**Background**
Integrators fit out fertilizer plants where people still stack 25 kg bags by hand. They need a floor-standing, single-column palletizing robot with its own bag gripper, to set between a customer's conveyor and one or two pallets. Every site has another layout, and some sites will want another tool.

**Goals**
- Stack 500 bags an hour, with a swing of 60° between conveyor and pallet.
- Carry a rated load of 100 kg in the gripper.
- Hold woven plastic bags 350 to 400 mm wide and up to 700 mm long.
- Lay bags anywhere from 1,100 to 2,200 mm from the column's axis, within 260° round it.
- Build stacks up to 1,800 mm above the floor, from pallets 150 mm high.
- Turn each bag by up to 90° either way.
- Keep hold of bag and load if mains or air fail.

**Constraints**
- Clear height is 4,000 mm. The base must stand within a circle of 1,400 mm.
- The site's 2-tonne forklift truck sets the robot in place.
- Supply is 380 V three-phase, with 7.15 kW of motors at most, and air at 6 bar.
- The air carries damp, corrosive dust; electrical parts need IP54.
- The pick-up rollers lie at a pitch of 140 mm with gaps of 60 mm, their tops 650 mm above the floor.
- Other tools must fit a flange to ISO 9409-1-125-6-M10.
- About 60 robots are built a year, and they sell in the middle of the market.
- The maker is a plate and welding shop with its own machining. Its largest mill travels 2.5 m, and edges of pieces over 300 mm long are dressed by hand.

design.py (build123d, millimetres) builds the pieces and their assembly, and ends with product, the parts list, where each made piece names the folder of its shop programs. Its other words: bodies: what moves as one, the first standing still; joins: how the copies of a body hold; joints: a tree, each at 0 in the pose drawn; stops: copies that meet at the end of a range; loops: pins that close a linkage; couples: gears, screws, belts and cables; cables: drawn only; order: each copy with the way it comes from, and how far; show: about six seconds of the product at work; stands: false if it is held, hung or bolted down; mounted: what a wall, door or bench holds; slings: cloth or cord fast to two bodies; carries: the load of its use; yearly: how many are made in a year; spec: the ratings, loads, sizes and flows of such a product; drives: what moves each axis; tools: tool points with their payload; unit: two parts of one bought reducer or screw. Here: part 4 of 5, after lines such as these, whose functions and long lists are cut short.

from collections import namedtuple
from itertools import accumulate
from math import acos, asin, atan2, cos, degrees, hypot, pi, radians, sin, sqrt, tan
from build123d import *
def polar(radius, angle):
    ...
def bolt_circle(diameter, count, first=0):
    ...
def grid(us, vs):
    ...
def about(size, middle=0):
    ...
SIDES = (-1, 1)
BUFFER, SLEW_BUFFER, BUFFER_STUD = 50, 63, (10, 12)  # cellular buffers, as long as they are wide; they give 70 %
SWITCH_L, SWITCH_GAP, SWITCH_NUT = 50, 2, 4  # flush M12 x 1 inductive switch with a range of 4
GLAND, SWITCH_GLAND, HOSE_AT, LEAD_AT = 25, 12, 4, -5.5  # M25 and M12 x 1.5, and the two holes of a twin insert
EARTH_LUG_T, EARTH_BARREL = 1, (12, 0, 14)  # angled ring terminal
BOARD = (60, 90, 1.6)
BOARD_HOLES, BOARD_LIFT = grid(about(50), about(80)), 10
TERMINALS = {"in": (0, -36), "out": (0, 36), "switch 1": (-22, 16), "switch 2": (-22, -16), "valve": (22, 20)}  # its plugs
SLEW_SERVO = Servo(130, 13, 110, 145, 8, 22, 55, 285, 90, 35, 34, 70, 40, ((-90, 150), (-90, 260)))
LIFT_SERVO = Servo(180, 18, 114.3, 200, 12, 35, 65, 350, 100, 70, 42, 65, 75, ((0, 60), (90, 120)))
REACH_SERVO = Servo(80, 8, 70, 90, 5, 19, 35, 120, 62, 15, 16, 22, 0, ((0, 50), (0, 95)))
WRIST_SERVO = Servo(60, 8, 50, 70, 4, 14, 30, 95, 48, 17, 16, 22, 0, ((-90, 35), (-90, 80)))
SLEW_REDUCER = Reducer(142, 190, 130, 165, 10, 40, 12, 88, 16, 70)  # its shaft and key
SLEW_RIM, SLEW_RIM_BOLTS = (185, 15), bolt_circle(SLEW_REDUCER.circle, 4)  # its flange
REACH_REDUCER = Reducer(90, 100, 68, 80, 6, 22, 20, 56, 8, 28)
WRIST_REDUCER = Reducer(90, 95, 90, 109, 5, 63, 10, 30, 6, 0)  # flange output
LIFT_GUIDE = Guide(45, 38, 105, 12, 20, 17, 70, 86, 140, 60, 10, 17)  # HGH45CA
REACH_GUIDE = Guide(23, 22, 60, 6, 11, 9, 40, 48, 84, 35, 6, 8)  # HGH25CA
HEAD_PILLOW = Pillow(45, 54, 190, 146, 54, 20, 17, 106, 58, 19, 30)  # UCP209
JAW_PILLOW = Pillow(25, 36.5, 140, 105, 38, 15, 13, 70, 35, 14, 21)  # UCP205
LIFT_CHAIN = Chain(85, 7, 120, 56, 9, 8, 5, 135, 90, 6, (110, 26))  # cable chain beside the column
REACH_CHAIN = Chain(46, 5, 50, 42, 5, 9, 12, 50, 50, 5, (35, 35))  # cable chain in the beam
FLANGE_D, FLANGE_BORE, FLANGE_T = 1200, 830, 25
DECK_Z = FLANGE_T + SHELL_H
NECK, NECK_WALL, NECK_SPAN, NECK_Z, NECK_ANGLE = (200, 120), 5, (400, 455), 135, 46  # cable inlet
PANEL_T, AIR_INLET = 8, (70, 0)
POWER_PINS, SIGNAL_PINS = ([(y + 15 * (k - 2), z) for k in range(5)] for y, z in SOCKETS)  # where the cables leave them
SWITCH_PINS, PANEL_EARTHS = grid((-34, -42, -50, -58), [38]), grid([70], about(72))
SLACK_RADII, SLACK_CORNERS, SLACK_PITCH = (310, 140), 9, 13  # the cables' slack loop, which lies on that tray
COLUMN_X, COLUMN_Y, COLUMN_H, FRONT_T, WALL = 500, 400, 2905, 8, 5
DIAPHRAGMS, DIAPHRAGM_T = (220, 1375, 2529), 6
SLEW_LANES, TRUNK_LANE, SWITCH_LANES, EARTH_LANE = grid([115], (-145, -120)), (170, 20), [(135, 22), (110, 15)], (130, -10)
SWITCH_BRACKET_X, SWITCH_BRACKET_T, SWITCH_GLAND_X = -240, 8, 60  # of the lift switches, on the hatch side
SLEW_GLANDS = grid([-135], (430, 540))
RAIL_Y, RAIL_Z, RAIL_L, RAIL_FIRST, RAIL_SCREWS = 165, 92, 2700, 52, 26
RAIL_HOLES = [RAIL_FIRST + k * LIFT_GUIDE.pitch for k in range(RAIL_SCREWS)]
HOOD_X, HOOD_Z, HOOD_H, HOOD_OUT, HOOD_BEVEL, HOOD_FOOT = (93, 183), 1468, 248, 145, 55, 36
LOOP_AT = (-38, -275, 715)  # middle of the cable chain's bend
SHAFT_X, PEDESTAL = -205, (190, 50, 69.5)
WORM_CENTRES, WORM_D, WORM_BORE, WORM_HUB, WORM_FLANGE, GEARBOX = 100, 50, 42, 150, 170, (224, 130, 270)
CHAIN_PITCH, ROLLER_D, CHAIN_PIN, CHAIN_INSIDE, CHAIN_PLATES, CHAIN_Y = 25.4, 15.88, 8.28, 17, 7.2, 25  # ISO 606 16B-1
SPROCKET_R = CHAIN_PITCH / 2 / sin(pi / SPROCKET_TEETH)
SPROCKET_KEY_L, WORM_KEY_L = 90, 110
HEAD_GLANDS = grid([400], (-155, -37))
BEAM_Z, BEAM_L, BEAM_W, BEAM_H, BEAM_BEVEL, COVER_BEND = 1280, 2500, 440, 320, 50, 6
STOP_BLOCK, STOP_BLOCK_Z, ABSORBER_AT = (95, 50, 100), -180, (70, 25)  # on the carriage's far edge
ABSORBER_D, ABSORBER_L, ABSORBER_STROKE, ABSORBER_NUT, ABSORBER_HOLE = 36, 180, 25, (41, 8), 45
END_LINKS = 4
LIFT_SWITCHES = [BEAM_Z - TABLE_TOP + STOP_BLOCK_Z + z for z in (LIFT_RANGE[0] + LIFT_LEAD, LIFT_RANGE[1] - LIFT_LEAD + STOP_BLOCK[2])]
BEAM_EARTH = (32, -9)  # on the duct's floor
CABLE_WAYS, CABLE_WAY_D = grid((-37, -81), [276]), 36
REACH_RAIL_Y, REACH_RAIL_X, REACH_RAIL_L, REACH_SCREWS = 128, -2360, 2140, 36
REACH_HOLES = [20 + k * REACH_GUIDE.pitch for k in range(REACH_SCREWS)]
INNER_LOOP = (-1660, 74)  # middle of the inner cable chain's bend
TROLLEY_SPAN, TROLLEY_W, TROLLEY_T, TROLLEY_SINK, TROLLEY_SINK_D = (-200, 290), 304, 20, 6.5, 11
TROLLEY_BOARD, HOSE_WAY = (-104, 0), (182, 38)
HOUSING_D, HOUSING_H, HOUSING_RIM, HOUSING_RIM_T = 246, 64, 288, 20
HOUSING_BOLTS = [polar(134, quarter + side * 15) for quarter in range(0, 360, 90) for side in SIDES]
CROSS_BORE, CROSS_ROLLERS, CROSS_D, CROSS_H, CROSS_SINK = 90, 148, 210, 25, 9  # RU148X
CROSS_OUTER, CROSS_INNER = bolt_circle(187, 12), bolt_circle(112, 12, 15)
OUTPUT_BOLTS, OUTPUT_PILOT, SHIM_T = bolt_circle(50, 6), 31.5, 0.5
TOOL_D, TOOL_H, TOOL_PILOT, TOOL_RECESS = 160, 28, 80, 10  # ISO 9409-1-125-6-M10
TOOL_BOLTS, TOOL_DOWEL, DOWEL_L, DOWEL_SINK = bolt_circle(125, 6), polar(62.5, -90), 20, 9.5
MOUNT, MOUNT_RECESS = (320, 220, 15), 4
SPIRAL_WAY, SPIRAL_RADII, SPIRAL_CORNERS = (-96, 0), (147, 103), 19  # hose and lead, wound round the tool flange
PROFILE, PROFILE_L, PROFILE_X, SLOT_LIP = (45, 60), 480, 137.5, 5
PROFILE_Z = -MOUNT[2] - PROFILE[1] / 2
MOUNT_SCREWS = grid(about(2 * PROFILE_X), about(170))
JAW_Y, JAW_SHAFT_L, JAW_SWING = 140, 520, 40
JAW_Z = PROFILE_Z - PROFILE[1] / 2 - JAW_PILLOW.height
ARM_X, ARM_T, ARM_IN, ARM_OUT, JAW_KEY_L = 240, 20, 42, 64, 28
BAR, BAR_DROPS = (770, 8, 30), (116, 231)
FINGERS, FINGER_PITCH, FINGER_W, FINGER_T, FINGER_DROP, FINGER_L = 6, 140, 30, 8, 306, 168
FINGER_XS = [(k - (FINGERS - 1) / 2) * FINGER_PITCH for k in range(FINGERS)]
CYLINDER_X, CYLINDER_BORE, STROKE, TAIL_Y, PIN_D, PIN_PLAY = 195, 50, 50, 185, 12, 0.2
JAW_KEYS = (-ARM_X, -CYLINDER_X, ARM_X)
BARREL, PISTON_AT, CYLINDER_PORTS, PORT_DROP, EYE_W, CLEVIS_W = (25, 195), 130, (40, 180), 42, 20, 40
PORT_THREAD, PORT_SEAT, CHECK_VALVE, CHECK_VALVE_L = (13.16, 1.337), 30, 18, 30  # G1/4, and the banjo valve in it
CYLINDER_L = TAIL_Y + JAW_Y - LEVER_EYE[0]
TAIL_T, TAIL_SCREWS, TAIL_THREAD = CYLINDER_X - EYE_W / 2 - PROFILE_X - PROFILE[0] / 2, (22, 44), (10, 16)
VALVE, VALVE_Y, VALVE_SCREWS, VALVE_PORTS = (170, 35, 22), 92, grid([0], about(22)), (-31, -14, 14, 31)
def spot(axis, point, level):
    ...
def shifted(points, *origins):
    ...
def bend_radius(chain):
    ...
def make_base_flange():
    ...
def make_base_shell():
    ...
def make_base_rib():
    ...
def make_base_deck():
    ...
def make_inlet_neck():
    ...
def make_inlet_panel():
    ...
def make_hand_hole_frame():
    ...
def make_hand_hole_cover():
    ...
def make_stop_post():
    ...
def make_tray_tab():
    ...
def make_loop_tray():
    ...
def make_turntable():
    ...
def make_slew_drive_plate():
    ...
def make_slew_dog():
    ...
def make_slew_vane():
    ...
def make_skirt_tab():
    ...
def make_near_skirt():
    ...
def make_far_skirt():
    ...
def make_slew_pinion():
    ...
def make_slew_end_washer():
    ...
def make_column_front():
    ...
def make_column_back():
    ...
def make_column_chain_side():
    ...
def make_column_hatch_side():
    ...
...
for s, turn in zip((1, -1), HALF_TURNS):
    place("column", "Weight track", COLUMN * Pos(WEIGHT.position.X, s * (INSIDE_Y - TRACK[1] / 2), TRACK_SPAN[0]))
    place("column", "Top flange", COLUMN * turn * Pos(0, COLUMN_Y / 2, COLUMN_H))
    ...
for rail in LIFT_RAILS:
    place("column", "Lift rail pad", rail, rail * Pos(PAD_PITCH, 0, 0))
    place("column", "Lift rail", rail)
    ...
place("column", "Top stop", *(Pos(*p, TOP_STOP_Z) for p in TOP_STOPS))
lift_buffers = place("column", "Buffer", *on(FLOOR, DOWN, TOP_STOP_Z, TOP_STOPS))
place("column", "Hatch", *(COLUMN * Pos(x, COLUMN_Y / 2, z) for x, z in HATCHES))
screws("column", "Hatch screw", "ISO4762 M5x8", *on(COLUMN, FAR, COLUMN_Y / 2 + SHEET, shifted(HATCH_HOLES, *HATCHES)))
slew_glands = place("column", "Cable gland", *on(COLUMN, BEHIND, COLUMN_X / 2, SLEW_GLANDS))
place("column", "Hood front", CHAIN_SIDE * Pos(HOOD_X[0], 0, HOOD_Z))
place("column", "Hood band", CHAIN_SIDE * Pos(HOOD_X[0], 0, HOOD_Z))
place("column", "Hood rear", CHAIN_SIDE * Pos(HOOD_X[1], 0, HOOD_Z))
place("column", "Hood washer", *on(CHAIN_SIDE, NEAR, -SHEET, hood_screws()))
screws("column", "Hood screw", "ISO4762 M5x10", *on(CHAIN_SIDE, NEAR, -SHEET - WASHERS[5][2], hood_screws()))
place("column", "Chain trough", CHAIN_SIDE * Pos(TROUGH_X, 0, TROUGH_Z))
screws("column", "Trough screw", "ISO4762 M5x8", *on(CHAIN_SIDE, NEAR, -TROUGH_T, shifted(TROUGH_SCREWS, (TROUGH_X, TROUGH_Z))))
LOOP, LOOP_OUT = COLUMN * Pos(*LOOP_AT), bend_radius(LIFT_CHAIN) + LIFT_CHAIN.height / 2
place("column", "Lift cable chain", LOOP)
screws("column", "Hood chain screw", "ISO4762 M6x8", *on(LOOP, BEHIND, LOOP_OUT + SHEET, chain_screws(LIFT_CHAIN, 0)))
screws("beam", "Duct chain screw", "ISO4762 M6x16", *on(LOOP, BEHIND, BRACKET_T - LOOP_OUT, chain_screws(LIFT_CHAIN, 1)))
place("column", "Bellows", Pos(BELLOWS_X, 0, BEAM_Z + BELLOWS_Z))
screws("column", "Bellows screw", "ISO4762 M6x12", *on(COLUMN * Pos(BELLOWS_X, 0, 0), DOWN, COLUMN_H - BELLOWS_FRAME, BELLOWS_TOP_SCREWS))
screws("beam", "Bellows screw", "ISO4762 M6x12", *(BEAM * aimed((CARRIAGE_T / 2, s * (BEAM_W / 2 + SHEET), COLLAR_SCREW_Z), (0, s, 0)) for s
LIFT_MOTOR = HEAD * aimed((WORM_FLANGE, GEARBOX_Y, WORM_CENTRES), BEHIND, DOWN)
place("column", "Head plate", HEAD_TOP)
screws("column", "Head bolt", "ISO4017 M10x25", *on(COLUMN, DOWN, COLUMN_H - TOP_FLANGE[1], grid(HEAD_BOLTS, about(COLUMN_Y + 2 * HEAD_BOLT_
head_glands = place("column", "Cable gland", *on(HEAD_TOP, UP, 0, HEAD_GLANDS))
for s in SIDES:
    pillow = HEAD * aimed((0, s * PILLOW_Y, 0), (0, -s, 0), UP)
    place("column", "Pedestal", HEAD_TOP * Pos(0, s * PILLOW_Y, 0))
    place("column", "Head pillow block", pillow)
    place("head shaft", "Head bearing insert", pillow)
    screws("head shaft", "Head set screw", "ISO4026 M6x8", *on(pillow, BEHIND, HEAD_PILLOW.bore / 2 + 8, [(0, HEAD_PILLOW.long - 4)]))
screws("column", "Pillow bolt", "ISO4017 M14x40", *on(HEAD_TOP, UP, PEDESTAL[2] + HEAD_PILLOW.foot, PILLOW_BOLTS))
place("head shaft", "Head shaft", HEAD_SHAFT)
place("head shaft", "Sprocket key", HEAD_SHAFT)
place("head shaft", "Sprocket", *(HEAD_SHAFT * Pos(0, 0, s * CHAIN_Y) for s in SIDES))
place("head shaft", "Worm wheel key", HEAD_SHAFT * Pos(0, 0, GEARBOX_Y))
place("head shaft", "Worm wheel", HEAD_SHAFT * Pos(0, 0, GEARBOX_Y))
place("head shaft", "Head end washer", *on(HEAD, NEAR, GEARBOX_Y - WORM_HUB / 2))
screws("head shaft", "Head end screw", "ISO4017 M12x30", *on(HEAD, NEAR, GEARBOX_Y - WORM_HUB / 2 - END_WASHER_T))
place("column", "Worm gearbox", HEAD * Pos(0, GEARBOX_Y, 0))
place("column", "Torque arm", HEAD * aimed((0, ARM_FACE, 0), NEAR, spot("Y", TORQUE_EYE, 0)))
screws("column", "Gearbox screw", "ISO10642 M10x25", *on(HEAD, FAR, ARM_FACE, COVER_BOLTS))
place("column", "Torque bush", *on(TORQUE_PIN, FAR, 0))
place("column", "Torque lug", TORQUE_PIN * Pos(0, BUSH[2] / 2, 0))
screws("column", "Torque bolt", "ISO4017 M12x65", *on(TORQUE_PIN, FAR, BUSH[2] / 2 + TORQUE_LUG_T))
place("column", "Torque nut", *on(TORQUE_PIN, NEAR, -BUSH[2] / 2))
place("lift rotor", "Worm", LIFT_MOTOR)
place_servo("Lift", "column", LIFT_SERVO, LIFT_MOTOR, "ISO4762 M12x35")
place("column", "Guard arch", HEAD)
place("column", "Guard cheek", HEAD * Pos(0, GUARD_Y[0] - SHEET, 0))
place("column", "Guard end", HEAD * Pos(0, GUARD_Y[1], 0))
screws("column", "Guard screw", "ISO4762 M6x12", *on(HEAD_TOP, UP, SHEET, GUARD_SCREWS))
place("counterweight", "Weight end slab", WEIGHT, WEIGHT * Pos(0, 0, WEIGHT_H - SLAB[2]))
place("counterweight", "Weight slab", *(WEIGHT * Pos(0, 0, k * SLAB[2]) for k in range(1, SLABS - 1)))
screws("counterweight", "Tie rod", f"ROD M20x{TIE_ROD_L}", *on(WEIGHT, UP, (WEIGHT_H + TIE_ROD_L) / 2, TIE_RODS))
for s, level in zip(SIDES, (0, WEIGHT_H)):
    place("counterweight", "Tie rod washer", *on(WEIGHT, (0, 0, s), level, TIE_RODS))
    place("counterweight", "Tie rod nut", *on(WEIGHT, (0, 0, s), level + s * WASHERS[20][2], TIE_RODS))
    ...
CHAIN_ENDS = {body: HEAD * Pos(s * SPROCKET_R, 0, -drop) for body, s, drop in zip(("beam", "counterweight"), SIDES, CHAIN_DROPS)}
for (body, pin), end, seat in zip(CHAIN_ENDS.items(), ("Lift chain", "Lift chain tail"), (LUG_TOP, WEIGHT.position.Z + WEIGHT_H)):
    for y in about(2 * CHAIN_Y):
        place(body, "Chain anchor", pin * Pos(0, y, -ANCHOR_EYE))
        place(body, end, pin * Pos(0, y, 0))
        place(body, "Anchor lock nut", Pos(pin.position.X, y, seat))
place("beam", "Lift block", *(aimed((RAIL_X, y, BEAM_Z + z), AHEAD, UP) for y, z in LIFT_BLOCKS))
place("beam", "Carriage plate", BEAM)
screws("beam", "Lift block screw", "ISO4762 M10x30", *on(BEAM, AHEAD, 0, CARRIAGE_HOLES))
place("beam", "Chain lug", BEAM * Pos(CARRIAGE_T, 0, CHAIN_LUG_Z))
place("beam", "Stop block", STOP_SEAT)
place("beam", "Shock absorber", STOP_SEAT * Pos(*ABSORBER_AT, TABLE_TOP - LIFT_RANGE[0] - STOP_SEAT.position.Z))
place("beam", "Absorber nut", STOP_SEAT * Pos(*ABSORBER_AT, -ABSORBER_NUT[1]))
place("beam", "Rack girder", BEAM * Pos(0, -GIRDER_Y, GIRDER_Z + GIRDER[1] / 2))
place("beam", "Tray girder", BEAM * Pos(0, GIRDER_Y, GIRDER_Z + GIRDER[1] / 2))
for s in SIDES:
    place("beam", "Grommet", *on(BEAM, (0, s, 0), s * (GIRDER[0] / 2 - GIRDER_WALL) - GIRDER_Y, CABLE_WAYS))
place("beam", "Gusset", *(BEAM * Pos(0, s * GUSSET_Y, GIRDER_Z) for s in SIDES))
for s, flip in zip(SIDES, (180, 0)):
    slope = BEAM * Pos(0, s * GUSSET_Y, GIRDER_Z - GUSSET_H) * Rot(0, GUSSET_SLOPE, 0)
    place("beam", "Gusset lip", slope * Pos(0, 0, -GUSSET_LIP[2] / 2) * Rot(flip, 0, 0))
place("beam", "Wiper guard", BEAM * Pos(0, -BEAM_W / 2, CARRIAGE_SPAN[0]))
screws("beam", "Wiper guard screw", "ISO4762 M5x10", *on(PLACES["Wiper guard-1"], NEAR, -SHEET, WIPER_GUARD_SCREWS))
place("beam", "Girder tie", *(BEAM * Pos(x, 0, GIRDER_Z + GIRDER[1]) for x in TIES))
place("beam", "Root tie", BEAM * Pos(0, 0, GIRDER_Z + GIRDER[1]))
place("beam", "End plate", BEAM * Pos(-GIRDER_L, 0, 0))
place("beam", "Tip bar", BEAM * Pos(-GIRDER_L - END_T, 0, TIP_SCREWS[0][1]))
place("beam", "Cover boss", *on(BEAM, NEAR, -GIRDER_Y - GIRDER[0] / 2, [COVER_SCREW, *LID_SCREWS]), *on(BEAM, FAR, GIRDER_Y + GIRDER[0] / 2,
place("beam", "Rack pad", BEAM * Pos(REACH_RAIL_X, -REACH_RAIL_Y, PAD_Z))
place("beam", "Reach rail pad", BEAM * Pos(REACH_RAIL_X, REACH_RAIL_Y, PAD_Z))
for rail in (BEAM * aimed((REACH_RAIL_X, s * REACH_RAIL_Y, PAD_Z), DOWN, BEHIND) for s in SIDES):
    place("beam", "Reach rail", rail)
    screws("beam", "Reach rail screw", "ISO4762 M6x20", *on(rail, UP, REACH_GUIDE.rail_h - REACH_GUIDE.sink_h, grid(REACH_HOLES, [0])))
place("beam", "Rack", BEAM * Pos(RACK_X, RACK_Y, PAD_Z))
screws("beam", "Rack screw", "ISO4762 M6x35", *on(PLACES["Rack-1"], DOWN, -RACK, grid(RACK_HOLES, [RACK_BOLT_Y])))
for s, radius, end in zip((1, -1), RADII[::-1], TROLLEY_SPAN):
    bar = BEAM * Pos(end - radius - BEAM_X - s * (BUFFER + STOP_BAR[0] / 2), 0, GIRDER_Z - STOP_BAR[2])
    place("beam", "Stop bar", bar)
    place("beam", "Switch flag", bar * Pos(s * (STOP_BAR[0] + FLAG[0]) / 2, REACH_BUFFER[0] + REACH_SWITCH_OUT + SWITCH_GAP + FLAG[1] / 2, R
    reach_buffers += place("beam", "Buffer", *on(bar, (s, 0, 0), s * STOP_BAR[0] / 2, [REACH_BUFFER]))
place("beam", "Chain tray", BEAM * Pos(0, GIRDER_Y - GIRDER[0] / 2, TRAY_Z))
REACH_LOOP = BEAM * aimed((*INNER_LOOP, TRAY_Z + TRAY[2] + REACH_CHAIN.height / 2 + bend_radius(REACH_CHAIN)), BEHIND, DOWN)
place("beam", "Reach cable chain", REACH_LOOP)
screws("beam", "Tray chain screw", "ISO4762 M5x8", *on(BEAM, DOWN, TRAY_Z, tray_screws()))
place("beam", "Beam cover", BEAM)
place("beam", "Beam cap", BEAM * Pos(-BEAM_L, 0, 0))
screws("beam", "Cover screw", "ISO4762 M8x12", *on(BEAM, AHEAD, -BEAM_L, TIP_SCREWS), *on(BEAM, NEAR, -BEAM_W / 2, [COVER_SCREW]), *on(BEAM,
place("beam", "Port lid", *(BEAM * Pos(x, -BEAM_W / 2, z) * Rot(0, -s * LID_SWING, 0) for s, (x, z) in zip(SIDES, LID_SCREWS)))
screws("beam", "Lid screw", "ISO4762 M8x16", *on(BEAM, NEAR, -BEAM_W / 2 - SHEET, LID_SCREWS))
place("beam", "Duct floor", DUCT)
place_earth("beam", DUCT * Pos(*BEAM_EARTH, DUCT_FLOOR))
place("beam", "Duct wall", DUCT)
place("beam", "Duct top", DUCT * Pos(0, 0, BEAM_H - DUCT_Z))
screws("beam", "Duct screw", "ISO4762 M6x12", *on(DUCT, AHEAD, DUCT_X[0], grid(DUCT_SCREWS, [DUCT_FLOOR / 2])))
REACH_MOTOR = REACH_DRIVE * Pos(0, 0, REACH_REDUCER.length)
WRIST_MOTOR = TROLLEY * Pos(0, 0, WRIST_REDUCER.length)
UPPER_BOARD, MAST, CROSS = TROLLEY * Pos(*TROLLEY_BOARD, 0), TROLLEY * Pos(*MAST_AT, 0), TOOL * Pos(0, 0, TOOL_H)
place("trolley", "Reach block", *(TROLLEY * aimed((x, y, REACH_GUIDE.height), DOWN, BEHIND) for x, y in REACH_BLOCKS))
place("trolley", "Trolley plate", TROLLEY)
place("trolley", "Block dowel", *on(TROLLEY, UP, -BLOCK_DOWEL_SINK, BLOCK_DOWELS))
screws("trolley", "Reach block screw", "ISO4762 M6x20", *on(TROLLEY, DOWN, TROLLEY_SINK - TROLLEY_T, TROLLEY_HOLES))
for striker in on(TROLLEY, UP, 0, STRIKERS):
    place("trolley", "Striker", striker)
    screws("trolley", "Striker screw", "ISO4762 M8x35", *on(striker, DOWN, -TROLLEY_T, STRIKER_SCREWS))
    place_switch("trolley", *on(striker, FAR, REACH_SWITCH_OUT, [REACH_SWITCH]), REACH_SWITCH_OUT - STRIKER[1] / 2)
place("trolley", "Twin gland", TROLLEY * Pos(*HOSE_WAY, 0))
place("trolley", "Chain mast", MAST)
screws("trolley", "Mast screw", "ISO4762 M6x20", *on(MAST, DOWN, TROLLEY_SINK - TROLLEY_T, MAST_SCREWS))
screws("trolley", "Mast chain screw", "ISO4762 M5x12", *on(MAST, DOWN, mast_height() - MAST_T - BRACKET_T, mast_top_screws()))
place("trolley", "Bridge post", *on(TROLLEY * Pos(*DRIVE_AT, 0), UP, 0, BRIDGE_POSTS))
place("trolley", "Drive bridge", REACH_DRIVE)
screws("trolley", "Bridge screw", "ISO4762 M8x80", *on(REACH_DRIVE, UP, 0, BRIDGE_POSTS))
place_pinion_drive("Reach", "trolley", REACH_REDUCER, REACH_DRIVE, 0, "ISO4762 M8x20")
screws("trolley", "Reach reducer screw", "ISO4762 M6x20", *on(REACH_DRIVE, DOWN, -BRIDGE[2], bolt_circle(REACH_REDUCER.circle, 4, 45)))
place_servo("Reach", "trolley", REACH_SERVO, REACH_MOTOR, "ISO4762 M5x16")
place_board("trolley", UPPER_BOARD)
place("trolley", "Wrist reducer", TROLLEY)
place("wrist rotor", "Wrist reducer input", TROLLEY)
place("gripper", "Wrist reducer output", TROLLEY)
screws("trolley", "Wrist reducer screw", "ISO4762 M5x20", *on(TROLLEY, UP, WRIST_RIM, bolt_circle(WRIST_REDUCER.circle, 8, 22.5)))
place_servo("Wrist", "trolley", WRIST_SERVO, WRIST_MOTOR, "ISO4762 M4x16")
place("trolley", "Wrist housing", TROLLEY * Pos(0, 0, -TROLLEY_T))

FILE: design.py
screws("trolley", "Housing screw", "ISO4762 M8x35", *on(TROLLEY, DOWN, -TROLLEY_T - HOUSING_RIM_T, HOUSING_BOLTS))
place("trolley", "Wrist outer ring", CROSS)
screws("trolley", "Outer ring screw", "ISO4762 M8x30", *on(CROSS, DOWN, CROSS_SINK, CROSS_OUTER))
place("gripper", "Wrist inner ring", CROSS)
place("gripper", "Output shim", TROLLEY * Pos(0, 0, -WRIST_REDUCER.tip - SHIM_T))
place("gripper", "Tool flange", TOOL)
screws("gripper", "Inner ring screw", "ISO4762 M8x35", *on(TOOL, DOWN, CROSS_SINK, CROSS_INNER))
screws("gripper", "Output screw", "ISO4762 M6x80", *on(TOOL, DOWN, TOOL_RECESS, OUTPUT_BOLTS))

# Gripper
VALVE_SEAT = TOOL * Pos(0, VALVE_Y, -MOUNT[2])
place("gripper", "Centring ring", TOOL * Pos(0, 0, -MOUNT_RECESS))
place("gripper", "Tool dowel", TOOL * Pos(*TOOL_DOWEL, -DOWEL_SINK))
place("gripper", "Gripper plate", TOOL)
screws("gripper", "Tool screw", "ISO4762 M10x30", *on(TOOL, DOWN, -MOUNT[2], TOOL_BOLTS))
screws("gripper", "Profile screw", "ISO4762 M8x25", *on(TOOL, UP, 0, MOUNT_SCREWS))
place("gripper", "Twin gland", TOOL * aimed((*SPIRAL_WAY, -MOUNT[2]), DOWN, AHEAD))
place("gripper", "Valve", VALVE_SEAT)
screws("gripper", "Valve screw", "ISO4762 M4x30", *on(VALVE_SEAT, DOWN, -VALVE[2], VALVE_SCREWS))
Jaw = namedtuple("Jaw", "name frame shaft tail eye")
JAWS = [Jaw(name, TOOL * turn, TOOL * turn * aimed((0, -JAW_Y, JAW_Z), BEHIND, UP), TOOL * turn * Pos(-CYLINDER_X, TAIL_Y, PROFILE_Z),
            TOOL * turn * Pos(-CYLINDER_X, TAIL_Y - CYLINDER_L, PROFILE_Z)) for name, turn in zip(("near", "far"), HALF_TURNS)]

for jaw in JAWS:
    body, profile = f"{jaw.name} jaw", jaw.frame * Pos(-PROFILE_X, 0, PROFILE_Z)
    pillow_bolts = shifted(grid([0], about(JAW_PILLOW.bolts)), (0, -JAW_Y), (0, JAW_Y))
    place("gripper", "Gripper profile", profile)
    place("gripper", "Slot nut", *(profile * Pos(0, y, PROFILE[1] / 2) for _, y in MOUNT_SCREWS[:2]),
          *(profile * aimed((0, y, -PROFILE[1] / 2), DOWN, BEHIND) for _, y in pillow_bolts),
          *(profile * aimed((-PROFILE[0] / 2, TAIL_Y + y, 0), AHEAD, UP) for y in TAIL_SCREWS))
    place("gripper", "Pillow washer", *on(profile, DOWN, -PROFILE[1] / 2 - JAW_PILLOW.foot, pillow_bolts))
    screws("gripper", "Pillow screw", "ISO4762 M8x30", *on(profile, DOWN, -PROFILE[1] / 2 - JAW_PILLOW.foot - WASHERS[8][2], pillow_bolts))
    for pillow in (jaw.frame * aimed((s * PROFILE_X, -JAW_Y, JAW_Z), (-s, 0, 0), DOWN) for s in SIDES):
        place("gripper", "Jaw pillow block", pillow)
        place(body, "Jaw bearing insert", pillow)
        screws(body, "Insert set screw", "ISO4026 M6x6", *on(pillow, BEHIND, JAW_PILLOW.bore / 2 + 6, [(0, JAW_PILLOW.long - 4)]))
    place(body, "Jaw shaft", jaw.shaft)
    place(body, "Jaw key", *(jaw.shaft * Pos(0, 0, x) for x in JAW_KEYS))
    place(body, "Jaw lever", jaw.shaft * Pos(0, 0, -CYLINDER_X))
    place(body, "Swing arm", *(jaw.shaft * Pos(0, 0, s * ARM_X) for s in SIDES))
    screws(body, "Hub set screw", "ISO4026 M8x12", *on(jaw.shaft, NEAR, -JAW_PILLOW.bore / 2 - 12, grid([0], JAW_KEYS)))
    bars = jaw.frame * Pos(0, -JAW_Y - ARM_IN, JAW_Z)
    place(body, "Jaw bar", *(bars * Pos(0, 0, -drop) for drop in BAR_DROPS))
    screws(body, "Arm screw", "ISO4017 M8x30", *on(bars, NEAR, ARM_IN - ARM_OUT, grid(about(2 * ARM_X), [-drop for drop in BAR_DROPS])))
    place(body, "Finger", *(bars * Pos(x, BAR[1], -FINGER_DROP) for x in FINGER_XS))
    screws(body, "Finger screw", "ISO4017 M8x16", *on(bars, NEAR, 0, grid(FINGER_XS, [-drop for drop in BAR_DROPS])))
    bracket = profile * Pos(-PROFILE[0] / 2 - TAIL_T, TAIL_Y, 0)
    place("gripper", "Tail bracket", bracket)
    screws("gripper", "Tail screw", "ISO4762 M8x35", *on(bracket, AHEAD, 0, grid(TAIL_SCREWS, [0])))
    place("gripper", "Tail pivot", *on(bracket, AHEAD, 0))
    place(f"{jaw.name} barrel", "Cylinder barrel", jaw.tail)
    place(f"{jaw.name} barrel", "Check valve", jaw.tail * Pos(0, -CYLINDER_PORTS[0], -PORT_SEAT))
    place(f"{jaw.name} rod", "Cylinder rod", jaw.tail)
    place(f"{jaw.name} rod", "Clevis pin", *on(jaw.eye, BEHIND, 0))
    place(f"{jaw.name} rod", "Pin clip", jaw.eye * aimed((CLEVIS_W / 2 + PIN_PLAY, 0, 0), BEHIND, UP))


# ---------------------------------------------------------------- cables, hoses and the run of the lift chains
ORANGE, GREEN, GREY, BLACK, EARTH = "#e8752a rubber", "#2c8a4b rubber", "light grey rubber", "black rubber", "green-yellow plastic"
HEAD_LANES = shifted(HEAD_GLANDS, (SHAFT_X, 0))
CHAIN_LANES = [(LOOP_AT[0] + bend_radius(LIFT_CHAIN), -150 + 14 * k) for k in range(6)]
Riser = namedtuple("Riser", "d finish pin lane")
RISERS = {
    "slew power": Riser(11, ORANGE, POWER_PINS[0], SLEW_LANES[0]), "slew encoder": Riser(9, GREEN, SIGNAL_PINS[0], SLEW_LANES[1]),
    "lift power": Riser(12, ORANGE, POWER_PINS[1], HEAD_LANES[0]), "lift encoder": Riser(9, GREEN, SIGNAL_PINS[3], HEAD_LANES[1]),
    "reach power": Riser(9, ORANGE, POWER_PINS[2], CHAIN_LANES[0]), "reach encoder": Riser(8, GREEN, SIGNAL_PINS[1], CHAIN_LANES[3]),
    "wrist power": Riser(8, ORANGE, POWER_PINS[3], CHAIN_LANES[1]), "wrist encoder": Riser(8, GREEN, SIGNAL_PINS[2], CHAIN_LANES[4]),
    "trunk": Riser(8, GREY, SIGNAL_PINS[4], TRUNK_LANE), "air": Riser(8, BLACK, AIR_INLET, CHAIN_LANES[2]),
    "earth": Riser(5, EARTH, (PANEL_EARTHS[1][0] - EARTH_BARREL[0], PANEL_EARTHS[1][1]), EARTH_LANE),
}
INLET_CABLES = [(r.d, r.pin) for r in RISERS.values()] + grid([4], SWITCH_PINS)
RISER_CABLES = [(r.d, r.lane) for r in RISERS.values()] + grid([4], SWITCH_LANES) + [(8, CHAIN_LANES[5])]
SOCKET_BACK = -12


def way(body, frame, *points):
    """Corners (x, y, z) or (x, y, z, radius) of a cable on one body."""
    return [(body, point(frame, *p[:3]), p[3] if p[3:] else None) for p in points]


def cable(d, finish, *ways):
    """A cable along corners, each rounded to a little over three diameters."""
    corners = [corner for part in ways for corner in part]
    legs = [(b[1] - a[1]).normalized() for a, b in zip(corners, corners[1:])]
    through = [(corners[0][0], corners[0][1], legs[0])]
    for (body, at, radius), before, after in zip(corners[1:], legs, legs[1:]):
        back = (radius or 3.2 * d) * tan(radians(before.get_angle(after)) / 2)
        for p, leg in ((at - before * back, before), (at + after * back, after)):
            if (p - through[-1][1]).length > 1:
                through.append((body, p, leg))
    through.append((corners[-1][0], corners[-1][1], legs[-1]))
    return {"d": d, "finish": finish, "through": [[body, list(p), list(leg)] for body, p, leg in through]}


def riser(name, *onward):
    """A cable from the inlet round the slack loop in the base, up through the slewing ring into its lane of the column, and on.
    The laced loop winds and unwinds like a clock spring; with the rise, over 2 m of each cable take the slew."""
    d, finish, (y, z), lane = RISERS[name]
    start = {"air": 0, "earth": -EARTH_BARREL[2]}.get(name, SOCKET_BACK)
    layer, row = divmod(list(RISERS).index(name), 4)
    (outer, inner), level = SLACK_RADII, FLANGE_T + SLACK_PITCH * (layer + 0.5)
    radii = [outer + (inner - outer) * k / (SLACK_CORNERS - 1) + SLACK_PITCH * (row - 1.5) for k in range(SLACK_CORNERS)]
    loop = [(*polar(radius, NECK_ANGLE - 45 * (k + 1)), level, 0.7 * radius) for k, radius in enumerate(radii)]
    rise = [0.6 * v - 40 for v in lane]
    return cable(d, finish, way("base", INLET, (start, y, z), (radii[0] - NECK_SPAN[1], y, z)), way("base", FLOOR, *loop[:-1]),
                 way("column", FLOOR, (*loop[-1][:3], 45), (*rise, level)), way("column", COLUMN, (*rise, 20), (*lane, 160)), *onward)


def plug(body, frame, s, which, lead):
    """Into a motor's power (0) or encoder (1) plug, from a corner that lies by lead before it."""
    angle, z = s.plugs[which]
    x, z = s.square / 2 + s.plug_l, z + s.elbow
    return way(body, frame * Rot(0, 0, angle), (x, 0, z + lead) if s.elbow else (x + lead, 0, z), (x, 0, z))


def terminal(body, frame, name, rise):
    x, y = TERMINALS[name]
    return way(body, frame, (x, y, rise), (x, y, BOARD_LIFT + BOARD[2]))


def earth_lug(body, number, lead):
    return way(body, PLACES[f"Earth lug-{number}"] * Pos(EARTH_BARREL), (0, 0, lead), (0, 0, 0))


def to_trolley(k):
    """Lane k of six: out under the hood, through both cable chains, to the trolley's mast."""
    (x, y), radius, small = CHAIN_LANES[k], bend_radius(LIFT_CHAIN), bend_radius(REACH_CHAIN) + (-5, 5)[k // 3]
    side, top, inner = 35 - 14 * k, HOOD_Z + 88 + 14 * k, 11 * (k % 3 - 1)
    hole_x, hole_z = CABLE_WAYS[k // 3][0] - 10 * (k % 3 - 1), CABLE_WAYS[0][1]
    tray_z = REACH_LOOP.position.Z - BEAM_Z - small
    return (way("column", COLUMN, (x, y, top), (x, LOOP_AT[1] + side, top)) + way("column", LOOP, (radius, side, -radius, radius))
            + way("beam", LOOP, (-radius, side, -radius, radius), (-radius, side, BEAM_Z + hole_z - LOOP.position.Z))
            + way("beam", BEAM, (hole_x, LOOP_AT[1] + side, hole_z), (hole_x, INNER_LOOP[1] + inner, hole_z), (hole_x, INNER_LOOP[1] + inner, tray_z))
            + way("beam", REACH_LOOP, (small, inner, -small, small)) + way("trolley", REACH_LOOP, (-small, inner, -small, small), (-small, inner, 725 + 11 * k)))


def beside_drive(k, x, z):
    """From the mast round behind the reach motor and forward along its near side."""
    return way("trolley", TROLLEY, (260 + 11 * k, -92, z), (x, -92, z))


def switch_lead(body, number):
    return way(body, PLACES[f"Limit switch-{number}"], (0, 0, -SWITCH_L), (0, 0, -SWITCH_L - 26))


def lift_switch_lead(k):
    """Along the hatch side, in by its gland, and through the diaphragms to the lower junction box."""
    z, lane, rise = LIFT_SWITCHES[k], SWITCH_LANES[k], 100 - 15 * k
    return cable(4, BLACK, switch_lead("column", 5 + k),
                 way("column", COLUMN, (SWITCH_GLAND_X, COLUMN_Y / 2 + ABSORBER_AT[1], z), (SWITCH_GLAND_X, 150, z), (*lane, z - 20),
                     (*lane, DIAPHRAGMS[0] + DIAPHRAGM_T + rise + 40 * k)), terminal("column", LOWER_BOARD, f"switch {1 + k}", rise))


def link_plates(y):
    """One of a lift chain's two rows of plates, from the carriage over the sprocket to the counterweight."""
    drawn, r = END_LINKS * CHAIN_PITCH, SPROCKET_R
    ends = [[body, list(point(pin, 0, y, drawn)), leg] for (body, pin), leg in zip(CHAIN_ENDS.items(), (UP, DOWN))]
    wrap = [[body, list(point(HEAD, x, y, z)), leg] for body, x, z, leg in (("column", -r, 0, UP), ("head shaft", 0, r, BEHIND), ("column", r, 0, DOWN))]
    return {"d": CHAIN_PLATES, "finish": "blackened steel", "through": [ends[0], *wrap, ends[1]]}


def jaw_hose(jaw, end, x):
    """From the valve to a cylinder's check valve (0), where it comes in level above the jaw shaft, or to its nose (1)."""
    low, y, level = -2 * PORT_DROP - 10 * end, -CYLINDER_PORTS[end], -PORT_SEAT - CHECK_VALVE / 2
    last = [(0, y, low, 35), (0, y, -PORT_DROP)] if end else [(45, y - 95, low), (0, y - 70, level), (0, y - CHECK_VALVE_L, level)]
    return cable(8, BLACK, way("gripper", TOOL, (x, VALVE_Y, -MOUNT[2] - VALVE[2] - 14), (x, VALVE_Y, PROFILE_Z + low, 40)),
                 way(f"{jaw.name} barrel", jaw.tail, *last))


def pilot_hose(jaw):
    """From a branch of the nose's fitting, ahead of its throttle, to the check valve."""
    (tail, nose), level = CYLINDER_PORTS, -PORT_SEAT - CHECK_VALVE / 2
    return cable(4, BLACK, way(f"{jaw.name} barrel", jaw.tail * Pos(0, 0, level), (-7.5, -nose, 0), (-25, -nose, 0), (-25, -tail, 0),
                               (-CHECK_VALVE / 2 - 2, -tail, 0)))


def round_wrist(hole, top, level):
    """Down through one hole of the trolley's twin gland, round the tool flange at a level, and through the gripper's gland."""
    outer, inner = SPIRAL_RADII
    radii = [outer + (inner - outer) * k / (SPIRAL_CORNERS - 1) for k in range(SPIRAL_CORNERS)]
    corners = [(*polar(radius, 67.5 + 45 * k), level, 0.8 * radius) for k, radius in enumerate(radii)]
    return (way("trolley", PLACES["Twin gland-1"], (hole, 0, top), (hole, 0, TOOL.position.Z + level - TROLLEY.position.Z))
            + way("trolley", TOOL, *corners[:-2]) + way("gripper", TOOL, corners[-2], (*corners[-1][:3], 35))
            + way("gripper", PLACES["Twin gland-2"], (hole, 0, -MOUNT[2] - level), (hole, 0, 60)))


def beam_earth():
    """From the middle diaphragm, along the inner side of the lift's cable chain, to the duct's floor."""
    radius, y, top = bend_radius(LIFT_CHAIN), BEAM_EARTH[1] - BEAM_W / 2, HOOD_Z + 75
    x, side, last = CHAIN_LANES[0][0] - 15, y - LOOP_AT[1], earth_lug("beam", 5, 22)
    return cable(5, EARTH, earth_lug("column", 4, top - DIAPHRAGMS[1] - DIAPHRAGM_T - EARTH_BARREL[2])[::-1],
                 way("column", COLUMN, (x, -40, top), (x, y, top), (x, y, top - 60), (CHAIN_LANES[0][0], y, top - 200)),
                 way("column", LOOP, (radius, side, -radius, radius)),
                 way("beam", LOOP, (-radius, side, -radius, radius), (-radius, side, last[0][1].Z - LOOP.position.Z)), last)


def wiring():
    wrist_z = [WRIST_REDUCER.length + z for _, z in WRIST_SERVO.plugs]
    valve_z = -MOUNT[2] - VALVE[2] / 2
    return [
        # Protective earth, to the base, across the slewing ring and across the lift
        cable(5, EARTH, way("base", INLET, (SOCKET_BACK, *POWER_PINS[4]), (-34, *POWER_PINS[4])), earth_lug("base", 1, 20)),
        riser("earth", way("column", COLUMN, (*EARTH_LANE, DIAPHRAGMS[0] + 52)), earth_lug("column", 3, 30)),
        beam_earth(),
        # Motors and encoders
        *(riser(name, way("column", COLUMN, (*SLEW_LANES[k], SLEW_GLANDS[k][1]), (190, *SLEW_GLANDS[k])), plug("column", SLEW_MOTOR, SLEW_SERVO, k, 40))
          for k, name in enumerate(("slew power", "slew encoder"))),
        riser("lift power", way("column", HEAD, (*HEAD_GLANDS[0], -55)), plug("column", LIFT_MOTOR, LIFT_SERVO, 0, 15)),
        riser("lift encoder", plug("column", LIFT_MOTOR, LIFT_SERVO, 1, 35)),
        riser("reach power", to_trolley(0), plug("trolley", REACH_MOTOR, REACH_SERVO, 0, 48)),
        riser("reach encoder", to_trolley(3), plug("trolley", REACH_MOTOR, REACH_SERVO, 1, 81)),
        riser("wrist power", to_trolley(1), beside_drive(1, 0, wrist_z[0]), plug("trolley", WRIST_MOTOR, WRIST_SERVO, 0, 5)),
        riser("wrist encoder", to_trolley(4), beside_drive(4, 0, wrist_z[1]), plug("trolley", WRIST_MOTOR, WRIST_SERVO, 1, 5)),
        # 24 V and switch signals
        riser("trunk", way("column", COLUMN, (*TRUNK_LANE, DIAPHRAGMS[0] + DIAPHRAGM_T + 100)), terminal("column", LOWER_BOARD, "in", 100)),
        cable(8, GREY, terminal("column", LOWER_BOARD, "out", 130)[::-1], way("column", COLUMN, (*CHAIN_LANES[5], 650)), to_trolley(5),
              beside_drive(5, TROLLEY_BOARD[0], 215), terminal("trolley", UPPER_BOARD, "in", 130)),
        *(cable(4, BLACK, switch_lead("base", 1 + k), way("base", FLOOR, (*polar(340 - 6 * k, 115), DECK_Z - 46)),
                way("base", INLET, (-170, *pin), (SOCKET_BACK, *pin))) for k, pin in enumerate(SWITCH_PINS)),
        lift_switch_lead(0), lift_switch_lead(1),
        cable(4, BLACK, switch_lead("trolley", 7), way("trolley", PLACES["Striker-1"], (0, -44, 85)), terminal("trolley", UPPER_BOARD, "switch 2", 85)),
        cable(4, BLACK, switch_lead("trolley", 8), way("trolley", PLACES["Striker-2"], (0, -44, 70), (-25, -18, 110), (-25, -18, 242)),
              terminal("trolley", UPPER_BOARD, "switch 1", 242)),
        # Air and the valve's lead cross the wrist in a flat spiral, which takes half a turn either way
        riser("air", to_trolley(2), way("trolley", TROLLEY, (282, HOSE_WAY[1], 170)), round_wrist(HOSE_AT, 130, 16),
              way("gripper", TOOL, (-100, 165, -75), (0, 165, valve_z), (0, VALVE_Y + VALVE[1] / 2 + 14, valve_z))),
        cable(5, BLACK, terminal("trolley", UPPER_BOARD, "valve", 230)[::-1], way("trolley", TROLLEY, (150, 26, 230)), round_wrist(LEAD_AT, 230, 23),
              way("gripper", TOOL, (-90, 140, -75), (-70, 140, valve_z), (-70, VALVE_Y + VALVE[1] / 2 - 3, valve_z))),
        *(jaw_hose(JAWS[k // 2], end, x) for k, (end, x) in enumerate(zip((0, 1, 1, 0), VALVE_PORTS))),
        *(pilot_hose(jaw) for jaw in JAWS),
        *(link_plates(y) for s in SIDES for y in about(CHAIN_INSIDE + CHAIN_PLATES, s * CHAIN_Y)),
    ]


if __name__ == "__main__":
    assembly = Compound(children=[
        *copies("Base flange", make_base_flange()),  # Base flange
        *copies("Base shell", make_base_shell()),  # Base shell
        *copies("Base rib", make_base_rib()),  # Base rib
        *copies("Base deck", make_base_deck()),  # Base deck
        *copies("Inlet neck", make_inlet_neck()),  # Inlet neck
        *copies("Inlet panel", make_inlet_panel()),  # Inlet panel
        *copies("Hand hole frame", make_hand_hole_frame()),  # Hand hole frame

        *copies("Hand hole cover", make_hand_hole_cover()),  # Hand hole cover
        *copies("Hand hole screw"),  # Hand hole screw
        *copies("Power socket", make_socket()),  # Power socket
        *copies("Signal socket", make_socket()),  # Signal socket
        *copies("Socket screw"),  # Socket screw
        *copies("Air inlet", make_fitting(16, (8, 0))),  # Air inlet
        *copies("Earth lug", make_earth_lug()),  # Earth lug
        *copies("Earth lock washer", make_washer(6)),  # Earth lock washer
        *copies("Earth stud"),  # Earth stud
        *copies("Inlet cable clamp", make_inlet_cable_clamp()),  # Inlet cable clamp
        *copies("Stop post", make_stop_post()),  # Stop post
        *copies("Tray tab", make_tray_tab()),  # Tray tab
        *copies("Loop tray", make_loop_tray()),  # Loop tray
        *copies("Loop tray screw"),  # Loop tray screw
        *copies("Slew buffer", make_buffer(SLEW_BUFFER)),  # Slew buffer
        *copies("Buffer", make_buffer(BUFFER)),  # Buffer
        *copies("Limit switch", make_limit_switch()),  # Limit switch
        *copies("Switch nut", make_nut(12, 17, SWITCH_NUT)),  # Switch nut
        *copies("Slew outer ring", make_slew_outer_ring()),  # Slew outer ring
        *copies("Ring screw"),  # Ring screw
        *copies("Anchor stud"),  # Anchor stud
        *copies("Anchor washer", make_washer(20)),  # Anchor washer
        *copies("Anchor nut", make_nut(20)),  # Anchor nut
        *copies("Slew inner ring", make_slew_inner_ring()),  # Slew inner ring
        *copies("Turntable", make_turntable()),  # Turntable
        *copies("Slew dog", make_slew_dog()),  # Slew dog
        *copies("Slew vane", make_slew_vane()),  # Slew vane
        *copies("Skirt tab", make_skirt_tab()),  # Skirt tab
        *copies("Port plug", make_port_plug()),  # Port plug
        *copies("Near skirt", make_near_skirt()),  # Near skirt
        *copies("Far skirt", make_far_skirt()),  # Far skirt
        *copies("Skirt screw"),  # Skirt screw
        *copies("Slew drive plate", make_slew_drive_plate()),  # Slew drive plate
        *copies("Slew plate bolt"),  # Slew plate bolt
        *copies("Slew reducer", make_reducer(SLEW_REDUCER, SLEW_SERVO, SLEW_RIM)),  # Slew reducer
        *copies("Slew reducer input", make_reducer_input(SLEW_REDUCER, SLEW_SERVO)),  # Slew reducer input
        *copies("Slew reducer output", make_reducer_output(SLEW_REDUCER)),  # Slew reducer output
        *copies("Slew key", make_key(SLEW_REDUCER.shaft, SLEW_REDUCER.key_l)),  # Slew key
        *copies("Slew pinion", make_slew_pinion()),  # Slew pinion
        *copies("Slew end washer", make_slew_end_washer()),  # Slew end washer
        *copies("Slew end screw"),  # Slew end screw
        *copies("Slew reducer screw"),  # Slew reducer screw
        *copies("Slew motor", make_servo(SLEW_SERVO)),  # Slew motor
        *copies("Slew encoder", make_encoder(SLEW_SERVO)),  # Slew encoder
        *copies("Slew rotor", make_rotor(SLEW_SERVO)),  # Slew rotor
        *copies("Slew motor screw"),  # Slew motor screw
        *copies("Column front", make_column_front()),  # Column front
        *copies("Column back", make_column_back()),  # Column back
        *copies("Column chain side", make_column_chain_side()),  # Column chain side
        *copies("Column hatch side", make_column_hatch_side()),  # Column hatch side
        *copies("Diaphragm", make_diaphragm()),  # Diaphragm
        *copies("Switch bracket", make_switch_bracket()),  # Switch bracket
        *copies("Switch gland", make_fitting(SWITCH_GLAND, (4, 0))),  # Switch gland
        *copies("Parking pad", make_parking_pad()),  # Parking pad
        *copies("Parking nut", make_nut(16)),  # Parking nut
        *copies("Parking screw"),  # Parking screw
        *copies("Junction box", make_junction_box()),  # Junction box
        *copies("Box screw"),  # Box screw
        *copies("Box lid", make_box_lid()),  # Box lid
        *copies("Box lid screw"),  # Box lid screw
        *copies("Junction board", make_junction_board()),  # Junction board
        *copies("Board screw"),  # Board screw
        *copies("Riser cable clamp", make_riser_cable_clamp()),  # Riser cable clamp
        *copies("Weight track", make_weight_track()),  # Weight track
        *copies("Top flange", make_top_flange()),  # Top flange
        *copies("Flange knee", make_flange_knee()),  # Flange knee
        *copies("Lifting lug", make_lifting_lug()),  # Lifting lug
        *copies("Lug rib", make_lug_rib()),  # Lug rib
        *copies("Fork pad", make_fork_pad()),  # Fork pad
        *copies("Fork pocket", make_fork_pocket()),  # Fork pocket
        *copies("Fork bolt"),  # Fork bolt
        *copies("Lift rail pad", make_lift_rail_pad()),  # Lift rail pad
        *copies("Lift rail", make_rail(LIFT_GUIDE, RAIL_L, RAIL_HOLES)),  # Lift rail
        *copies("Lift rail screw"),  # Lift rail screw
        *copies("Rail cap", make_rail_cap()),  # Rail cap
        *copies("Rail stop", make_rail_stop()),  # Rail stop
        *copies("Rail stop screw"),  # Rail stop screw
        *copies("Top stop", make_top_stop()),  # Top stop
        *copies("Hatch", make_hatch()),  # Hatch
        *copies("Hatch screw"),  # Hatch screw
        *copies("Cable gland", make_fitting(GLAND, (13, 0))),  # Cable gland
        *copies("Hood front", make_hood_front()),  # Hood front
        *copies("Hood band", make_hood_band()),  # Hood band
        *copies("Hood rear", make_hood_rear()),  # Hood rear
        *copies("Hood washer", make_washer(5)),  # Hood washer
        *copies("Hood screw"),  # Hood screw
        *copies("Chain trough", make_chain_trough()),  # Chain trough
        *copies("Trough screw"),  # Trough screw
        *copies("Lift cable chain", make_cable_chain(LIFT_CHAIN)),  # Lift cable chain
        *copies("Hood chain screw"),  # Hood chain screw
        *copies("Duct chain screw"),  # Duct chain screw
        *copies("Bellows", make_bellows()),  # Bellows
        *copies("Bellows screw"),  # Bellows screw
        *copies("Head plate", make_head_plate()),  # Head plate
        *copies("Head bolt"),  # Head bolt
        *copies("Pedestal", make_pedestal()),  # Pedestal
        *copies("Head pillow block", make_pillow_block(HEAD_PILLOW)),  # Head pillow block
        *copies("Head bearing insert", make_pillow_insert(HEAD_PILLOW)),  # Head bearing insert
        *copies("Head set screw"),  # Head set screw
        *copies("Pillow bolt"),  # Pillow bolt
        *copies("Head shaft", make_head_shaft()),  # Head shaft
        *copies("Sprocket key", make_key(HEAD_PILLOW.bore, SPROCKET_KEY_L)),  # Sprocket key
        *copies("Sprocket", make_sprocket()),  # Sprocket
        *copies("Worm wheel key", make_key(WORM_BORE, WORM_KEY_L)),  # Worm wheel key
        *copies("Worm wheel", make_worm_wheel()),  # Worm wheel
        *copies("Head end washer", make_head_end_washer()),  # Head end washer
        *copies("Head end screw"),  # Head end screw
        *copies("Worm gearbox", make_worm_gearbox()),  # Worm gearbox
        *copies("Torque arm", make_torque_arm()),  # Torque arm
        *copies("Torque bush", make_torque_bush()),  # Torque bush
        *copies("Torque lug", make_torque_lug()),  # Torque lug
        *copies("Torque bolt"),  # Torque bolt
        *copies("Torque nut", make_lock_nut(12)),  # Torque nut
        *copies("Gearbox screw"),  # Gearbox screw
        *copies("Worm", make_worm()),  # Worm
        *copies("Lift motor", make_servo(LIFT_SERVO)),  # Lift motor
        *copies("Lift encoder", make_encoder(LIFT_SERVO)),  # Lift encoder
        *copies("Lift rotor", make_rotor(LIFT_SERVO)),  # Lift rotor
        *copies("Lift motor screw"),  # Lift motor screw
        *copies("Guard arch", make_guard_arch()),  # Guard arch
        *copies("Guard cheek", make_guard_cheek()),  # Guard cheek
        *copies("Guard end", make_guard_end()),  # Guard end
        *copies("Guard screw"),  # Guard screw
        *copies("Weight end slab", make_weight_end_slab()),  # Weight end slab
        *copies("Weight slab", make_weight_slab()),  # Weight slab
        *copies("Tie rod"),  # Tie rod
        *copies("Tie rod washer", make_washer(20)),  # Tie rod washer
        *copies("Tie rod nut", make_lock_nut(20)),  # Tie rod nut
        *copies("Weight shoe", make_weight_shoe()),  # Weight shoe
        *copies("Shoe keeper", make_shoe_keeper()),  # Shoe keeper
        *copies("Shoe screw"),  # Shoe screw
        *copies("Chain anchor", make_chain_anchor()),  # Chain anchor
        *copies("Lift chain", make_chain_end()),  # Lift chain
        *copies("Lift chain tail", make_chain_end()),  # Lift chain tail
        *copies("Anchor lock nut", make_nut(16)),  # Anchor lock nut
        *copies("Lift block", make_guide_block(LIFT_GUIDE)),  # Lift block
        *copies("Carriage plate", make_carriage_plate()),  # Carriage plate
        *copies("Lift block screw"),  # Lift block screw
        *copies("Chain lug", make_chain_lug()),  # Chain lug
        *copies("Stop block", make_stop_block()),  # Stop block
        *copies("Shock absorber", make_shock_absorber()),  # Shock absorber
        *copies("Absorber nut", make_nut(ABSORBER_D, *ABSORBER_NUT)),  # Absorber nut
        *copies("Rack girder", make_rack_girder()),  # Rack girder
        *copies("Tray girder", make_tray_girder()),  # Tray girder
        *copies("Grommet", make_grommet()),  # Grommet
        *copies("Gusset", make_gusset()),  # Gusset
        *copies("Gusset lip", make_gusset_lip()),  # Gusset lip
        *copies("Wiper guard", make_wiper_guard()),  # Wiper guard
        *copies("Wiper guard screw"),  # Wiper guard screw
        *copies("Girder tie", make_girder_tie()),  # Girder tie
        *copies("Root tie", make_root_tie()),  # Root tie
        *copies("End plate", make_end_plate()),  # End plate
        *copies("Tip bar", make_tip_bar()),  # Tip bar
        *copies("Cover boss", make_cover_boss()),  # Cover boss
        *copies("Rack pad", make_rack_pad()),  # Rack pad
        *copies("Reach rail pad", make_reach_rail_pad()),  # Reach rail pad
        *copies("Reach rail", make_rail(REACH_GUIDE, REACH_RAIL_L, REACH_HOLES)),  # Reach rail
        *copies("Reach rail screw"),  # Reach rail screw
        *copies("Rack", make_rack()),  # Rack
        *copies("Rack screw"),  # Rack screw
        *copies("Stop bar", make_stop_bar()),  # Stop bar
        *copies("Switch flag", make_switch_flag()),  # Switch flag
        *copies("Chain tray", make_chain_tray()),  # Chain tray
        *copies("Reach cable chain", make_cable_chain(REACH_CHAIN)),  # Reach cable chain
        *copies("Tray chain screw"),  # Tray chain screw
        *copies("Beam cover", make_beam_cover()),  # Beam cover
        *copies("Beam cap", make_beam_cap()),  # Beam cap
        *copies("Cover screw"),  # Cover screw
        *copies("Port lid", make_port_lid()),  # Port lid
        *copies("Lid screw"),  # Lid screw
        *copies("Duct floor", make_duct_floor()),  # Duct floor
        *copies("Duct wall", make_duct_wall()),  # Duct wall
        *copies("Duct top", make_duct_top()),  # Duct top
        *copies("Duct screw"),  # Duct screw
        *copies("Reach block", make_guide_block(REACH_GUIDE)),  # Reach block
        *copies("Trolley plate", make_trolley_plate()),  # Trolley plate
        *copies("Block dowel", make_dowel()),  # Block dowel
        *copies("Reach block screw"),  # Reach block screw
        *copies("Striker", make_striker()),  # Striker
        *copies("Striker screw"),  # Striker screw
        *copies("Twin gland", make_fitting(GLAND, (8, HOSE_AT), (5, LEAD_AT))),  # Twin gland
        *copies("Chain mast", make_chain_mast()),  # Chain mast
        *copies("Mast screw"),  # Mast screw
        *copies("Mast chain screw"),  # Mast chain screw
        *copies("Bridge post", make_bridge_post()),  # Bridge post
        *copies("Drive bridge", make_drive_bridge()),  # Drive bridge
        *copies("Bridge screw"),  # Bridge screw
        *copies("Reach reducer", make_reducer(REACH_REDUCER, REACH_SERVO)),  # Reach reducer
        *copies("Reach reducer input", make_reducer_input(REACH_REDUCER, REACH_SERVO)),  # Reach reducer input
        *copies("Reach reducer output", make_reducer_output(REACH_REDUCER)),  # Reach reducer output
        *copies("Reach key", make_key(REACH_REDUCER.shaft, REACH_REDUCER.key_l)),  # Reach key
        *copies("Reach pinion", make_reach_pinion()),  # Reach pinion
        *copies("Reach end washer", make_reach_end_washer()),  # Reach end washer
        *copies("Reach end screw"),  # Reach end screw
        *copies("Reach reducer screw"),  # Reach reducer screw
        *copies("Reach motor", make_servo(REACH_SERVO)),  # Reach motor
        *copies("Reach encoder", make_encoder(REACH_SERVO)),  # Reach encoder
        *copies("Reach rotor", make_rotor(REACH_SERVO)),  # Reach rotor
        *copies("Reach motor screw"),  # Reach motor screw
        *copies("Wrist reducer", make_wrist_reducer()),  # Wrist reducer
        *copies("Wrist reducer input", make_reducer_input(WRIST_REDUCER, WRIST_SERVO)),  # Wrist reducer input
        *copies("Wrist reducer output", make_wrist_reducer_output()),  # Wrist reducer output
        *copies("Wrist reducer screw"),  # Wrist reducer screw
        *copies("Wrist motor", make_servo(WRIST_SERVO)),  # Wrist motor
        *copies("Wrist encoder", make_encoder(WRIST_SERVO)),  # Wrist encoder
        *copies("Wrist rotor", make_rotor(WRIST_SERVO)),  # Wrist rotor
        *copies("Wrist motor screw"),  # Wrist motor screw
        *copies("Wrist housing", make_wrist_housing()),  # Wrist housing
        *copies("Housing screw"),  # Housing screw
        *copies("Wrist outer ring", make_wrist_outer_ring()),  # Wrist outer ring
        *copies("Outer ring screw"),  # Outer ring screw
        *copies("Wrist inner ring", make_wrist_inner_ring()),  # Wrist inner ring
        *copies("Output shim", make_output_shim()),  # Output shim
        *copies("Tool flange", make_tool_flange()),  # Tool flange
        *copies("Inner ring screw"),  # Inner ring screw
        *copies("Output screw"),  # Output screw
        *copies("Centring ring", make_centring_ring()),  # Centring ring
        *copies("Tool dowel", make_dowel()),  # Tool dowel
        *copies("Gripper plate", make_gripper_plate()),  # Gripper plate
        *copies("Tool screw"),  # Tool screw
        *copies("Profile screw"),  # Profile screw
        *copies("Valve", make_valve()),  # Valve
        *copies("Valve screw"),  # Valve screw
        *copies("Gripper profile", make_gripper_profile()),  # Gripper profile
        *copies("Slot nut", make_slot_nut()),  # Slot nut
        *copies("Pillow washer", make_washer(8)),  # Pillow washer
        *copies("Pillow screw"),  # Pillow screw
        *copies("Jaw pillow block", make_pillow_block(JAW_PILLOW)),  # Jaw pillow block
        *copies("Jaw bearing insert", make_pillow_insert(JAW_PILLOW)),  # Jaw bearing insert
        *copies("Insert set screw"),  # Insert set screw
        *copies("Jaw shaft", make_jaw_shaft()),  # Jaw shaft
        *copies("Jaw key", make_key(JAW_PILLOW.bore, JAW_KEY_L)),  # Jaw key
        *copies("Jaw lever", make_jaw_lever()),  # Jaw lever
        *copies("Swing arm", make_swing_arm()),  # Swing arm
        *copies("Hub set screw"),  # Hub set screw
        *copies("Jaw bar", make_jaw_bar()),  # Jaw bar
        *copies("Arm screw"),  # Arm screw
        *copies("Finger", make_finger()),  # Finger
        *copies("Finger screw"),  # Finger screw
        *copies("Tail bracket", make_tail_bracket()),  # Tail bracket
        *copies("Tail screw"),  # Tail screw
        *copies("Tail pivot", make_tail_pivot()),  # Tail pivot
        *copies("Cylinder barrel", make_cylinder_barrel()),  # Cylinder barrel
        *copies("Check valve", make_check_valve()),  # Check valve
        *copies("Cylinder rod", make_cylinder_rod()),  # Cylinder rod
        *copies("Clevis pin", make_clevis_pin()),  # Clevis pin
        *copies("Pin clip", make_clip()),  # Pin clip
    ])

# ---------------------------------------------------------------- pieces
S235, DC01, C45, ALU = "mild steel S235", "steel DC01", "steel C45", "aluminium 6061-T6"
WHITE, SLATE = "#ece8de paint", "#454c56 paint"
MADE = {
    (S235, SLATE): ["Base flange", "Base shell", "Base rib", "Base deck", "Inlet neck", "Inlet panel", "Hand hole frame", "Stop post",
                    "Tray tab", "Torque arm", "Weight slab", "Weight end slab"],
    (DC01, SLATE): ["Hand hole cover"],
    (S235, WHITE): ["Turntable", "Slew drive plate", "Slew dog", "Slew vane", "Skirt tab", "Near skirt", "Far skirt", "Column front",
                    "Column back", "Column chain side", "Column hatch side", "Diaphragm", "Switch bracket", "Parking pad", "Top stop",
                    "Top flange", "Flange knee", "Lifting lug", "Lug rib", "Fork pad", "Head plate", "Pedestal", "Torque lug", "Carriage plate",
                    "Chain lug", "Stop block", "Rack girder", "Tray girder", "Gusset", "Gusset lip", "Girder tie", "Root tie", "End plate",
                    "Tip bar", "Cover boss", "Reach rail pad", "Rack pad", "Stop bar", "Switch flag", "Duct floor"],
    (S235, "#6b665c steel"): ["Lift rail pad", "Weight track"],
    ("aluminium 5052-H32", "aluminium"): ["Loop tray"],
    (DC01, WHITE): ["Hatch", "Hood front", "Hood rear", "Hood band", "Chain trough", "Guard arch", "Guard cheek", "Guard end", "Chain tray",
                    "Beam cover", "Beam cap", "Duct wall", "Duct top", "Wiper guard"],
    (S235, "#7d5a3a paint"): ["Fork pocket"],
    (DC01, "#8e9183 steel"): ["Port lid"],
    (S235, "zinc steel"): ["Striker", "Shoe keeper", "Chain mast"],
    (S235, "blackened steel"): ["Jaw lever", "Tail bracket"],
    (C45, "blackened steel"): ["Rail stop", "Head shaft", "Sprocket", "Chain anchor", "Tool flange", "Centring ring", "Slew end washer",
                               "Head end washer", "Reach end washer", "Clevis pin"],
    (C45, "steel"): ["Rack"],
    ("alloy steel 42CrMo4", "blackened steel"): ["Slew pinion", "Reach pinion"],
    (ALU, "black paint"): ["Trolley plate", "Drive bridge", "Wrist housing", "Gripper plate"],
    (ALU, "aluminium"): ["Swing arm", "Bridge post"],
    ("acetal (POM)", "white plastic"): ["Weight shoe"],
    ("aluminium 6063-T6", "aluminium"): ["Gripper profile"],
    ("stainless steel 304", "stainless steel"): ["Output shim", "Jaw shaft", "Jaw bar", "Finger"],
    ("FR4", "green plastic"): ["Junction board"],
}
PITCHES = {3: 0.5, 4: 0.7, 5: 0.8, 6: 1, 8: 1.25, 10: 1.5, 12: 1.75, 16: 2}


def threads(d, span, points=((0, 0),), axis="Z", male=False, pitch=None):
    return [{"male": male, "d": d, "pitch": pitch or PITCHES[d], "from": spot(axis, p, span[0]), "to": spot(axis, p, span[1])} for p in points]


def unit(name, *parts):
    """The parts of one bought unit, each (piece, material, finish, grams, threads...)."""
    return {piece: {"bought": name, "material": material, "finish": finish, "grams": grams, "threads": [t for group in tapped for t in group]}
            for piece, material, finish, grams, *tapped in parts}


def servo_unit(axis, rating, grams, cap="black plastic"):
    return unit(f"AC servo motor {rating}, multi-turn absolute encoder, IP65", (f"{axis} motor", "aluminium", "black paint", 0.7 * grams),
                (f"{axis} rotor", "steel", "steel", 0.27 * grams), (f"{axis} encoder", "aluminium", cap, 0.03 * grams))


def motor_threads(r, s):
    return threads(s.screw, (r.length, r.length - 2.5 * s.screw), bolt_circle(s.circle, 4, 45))
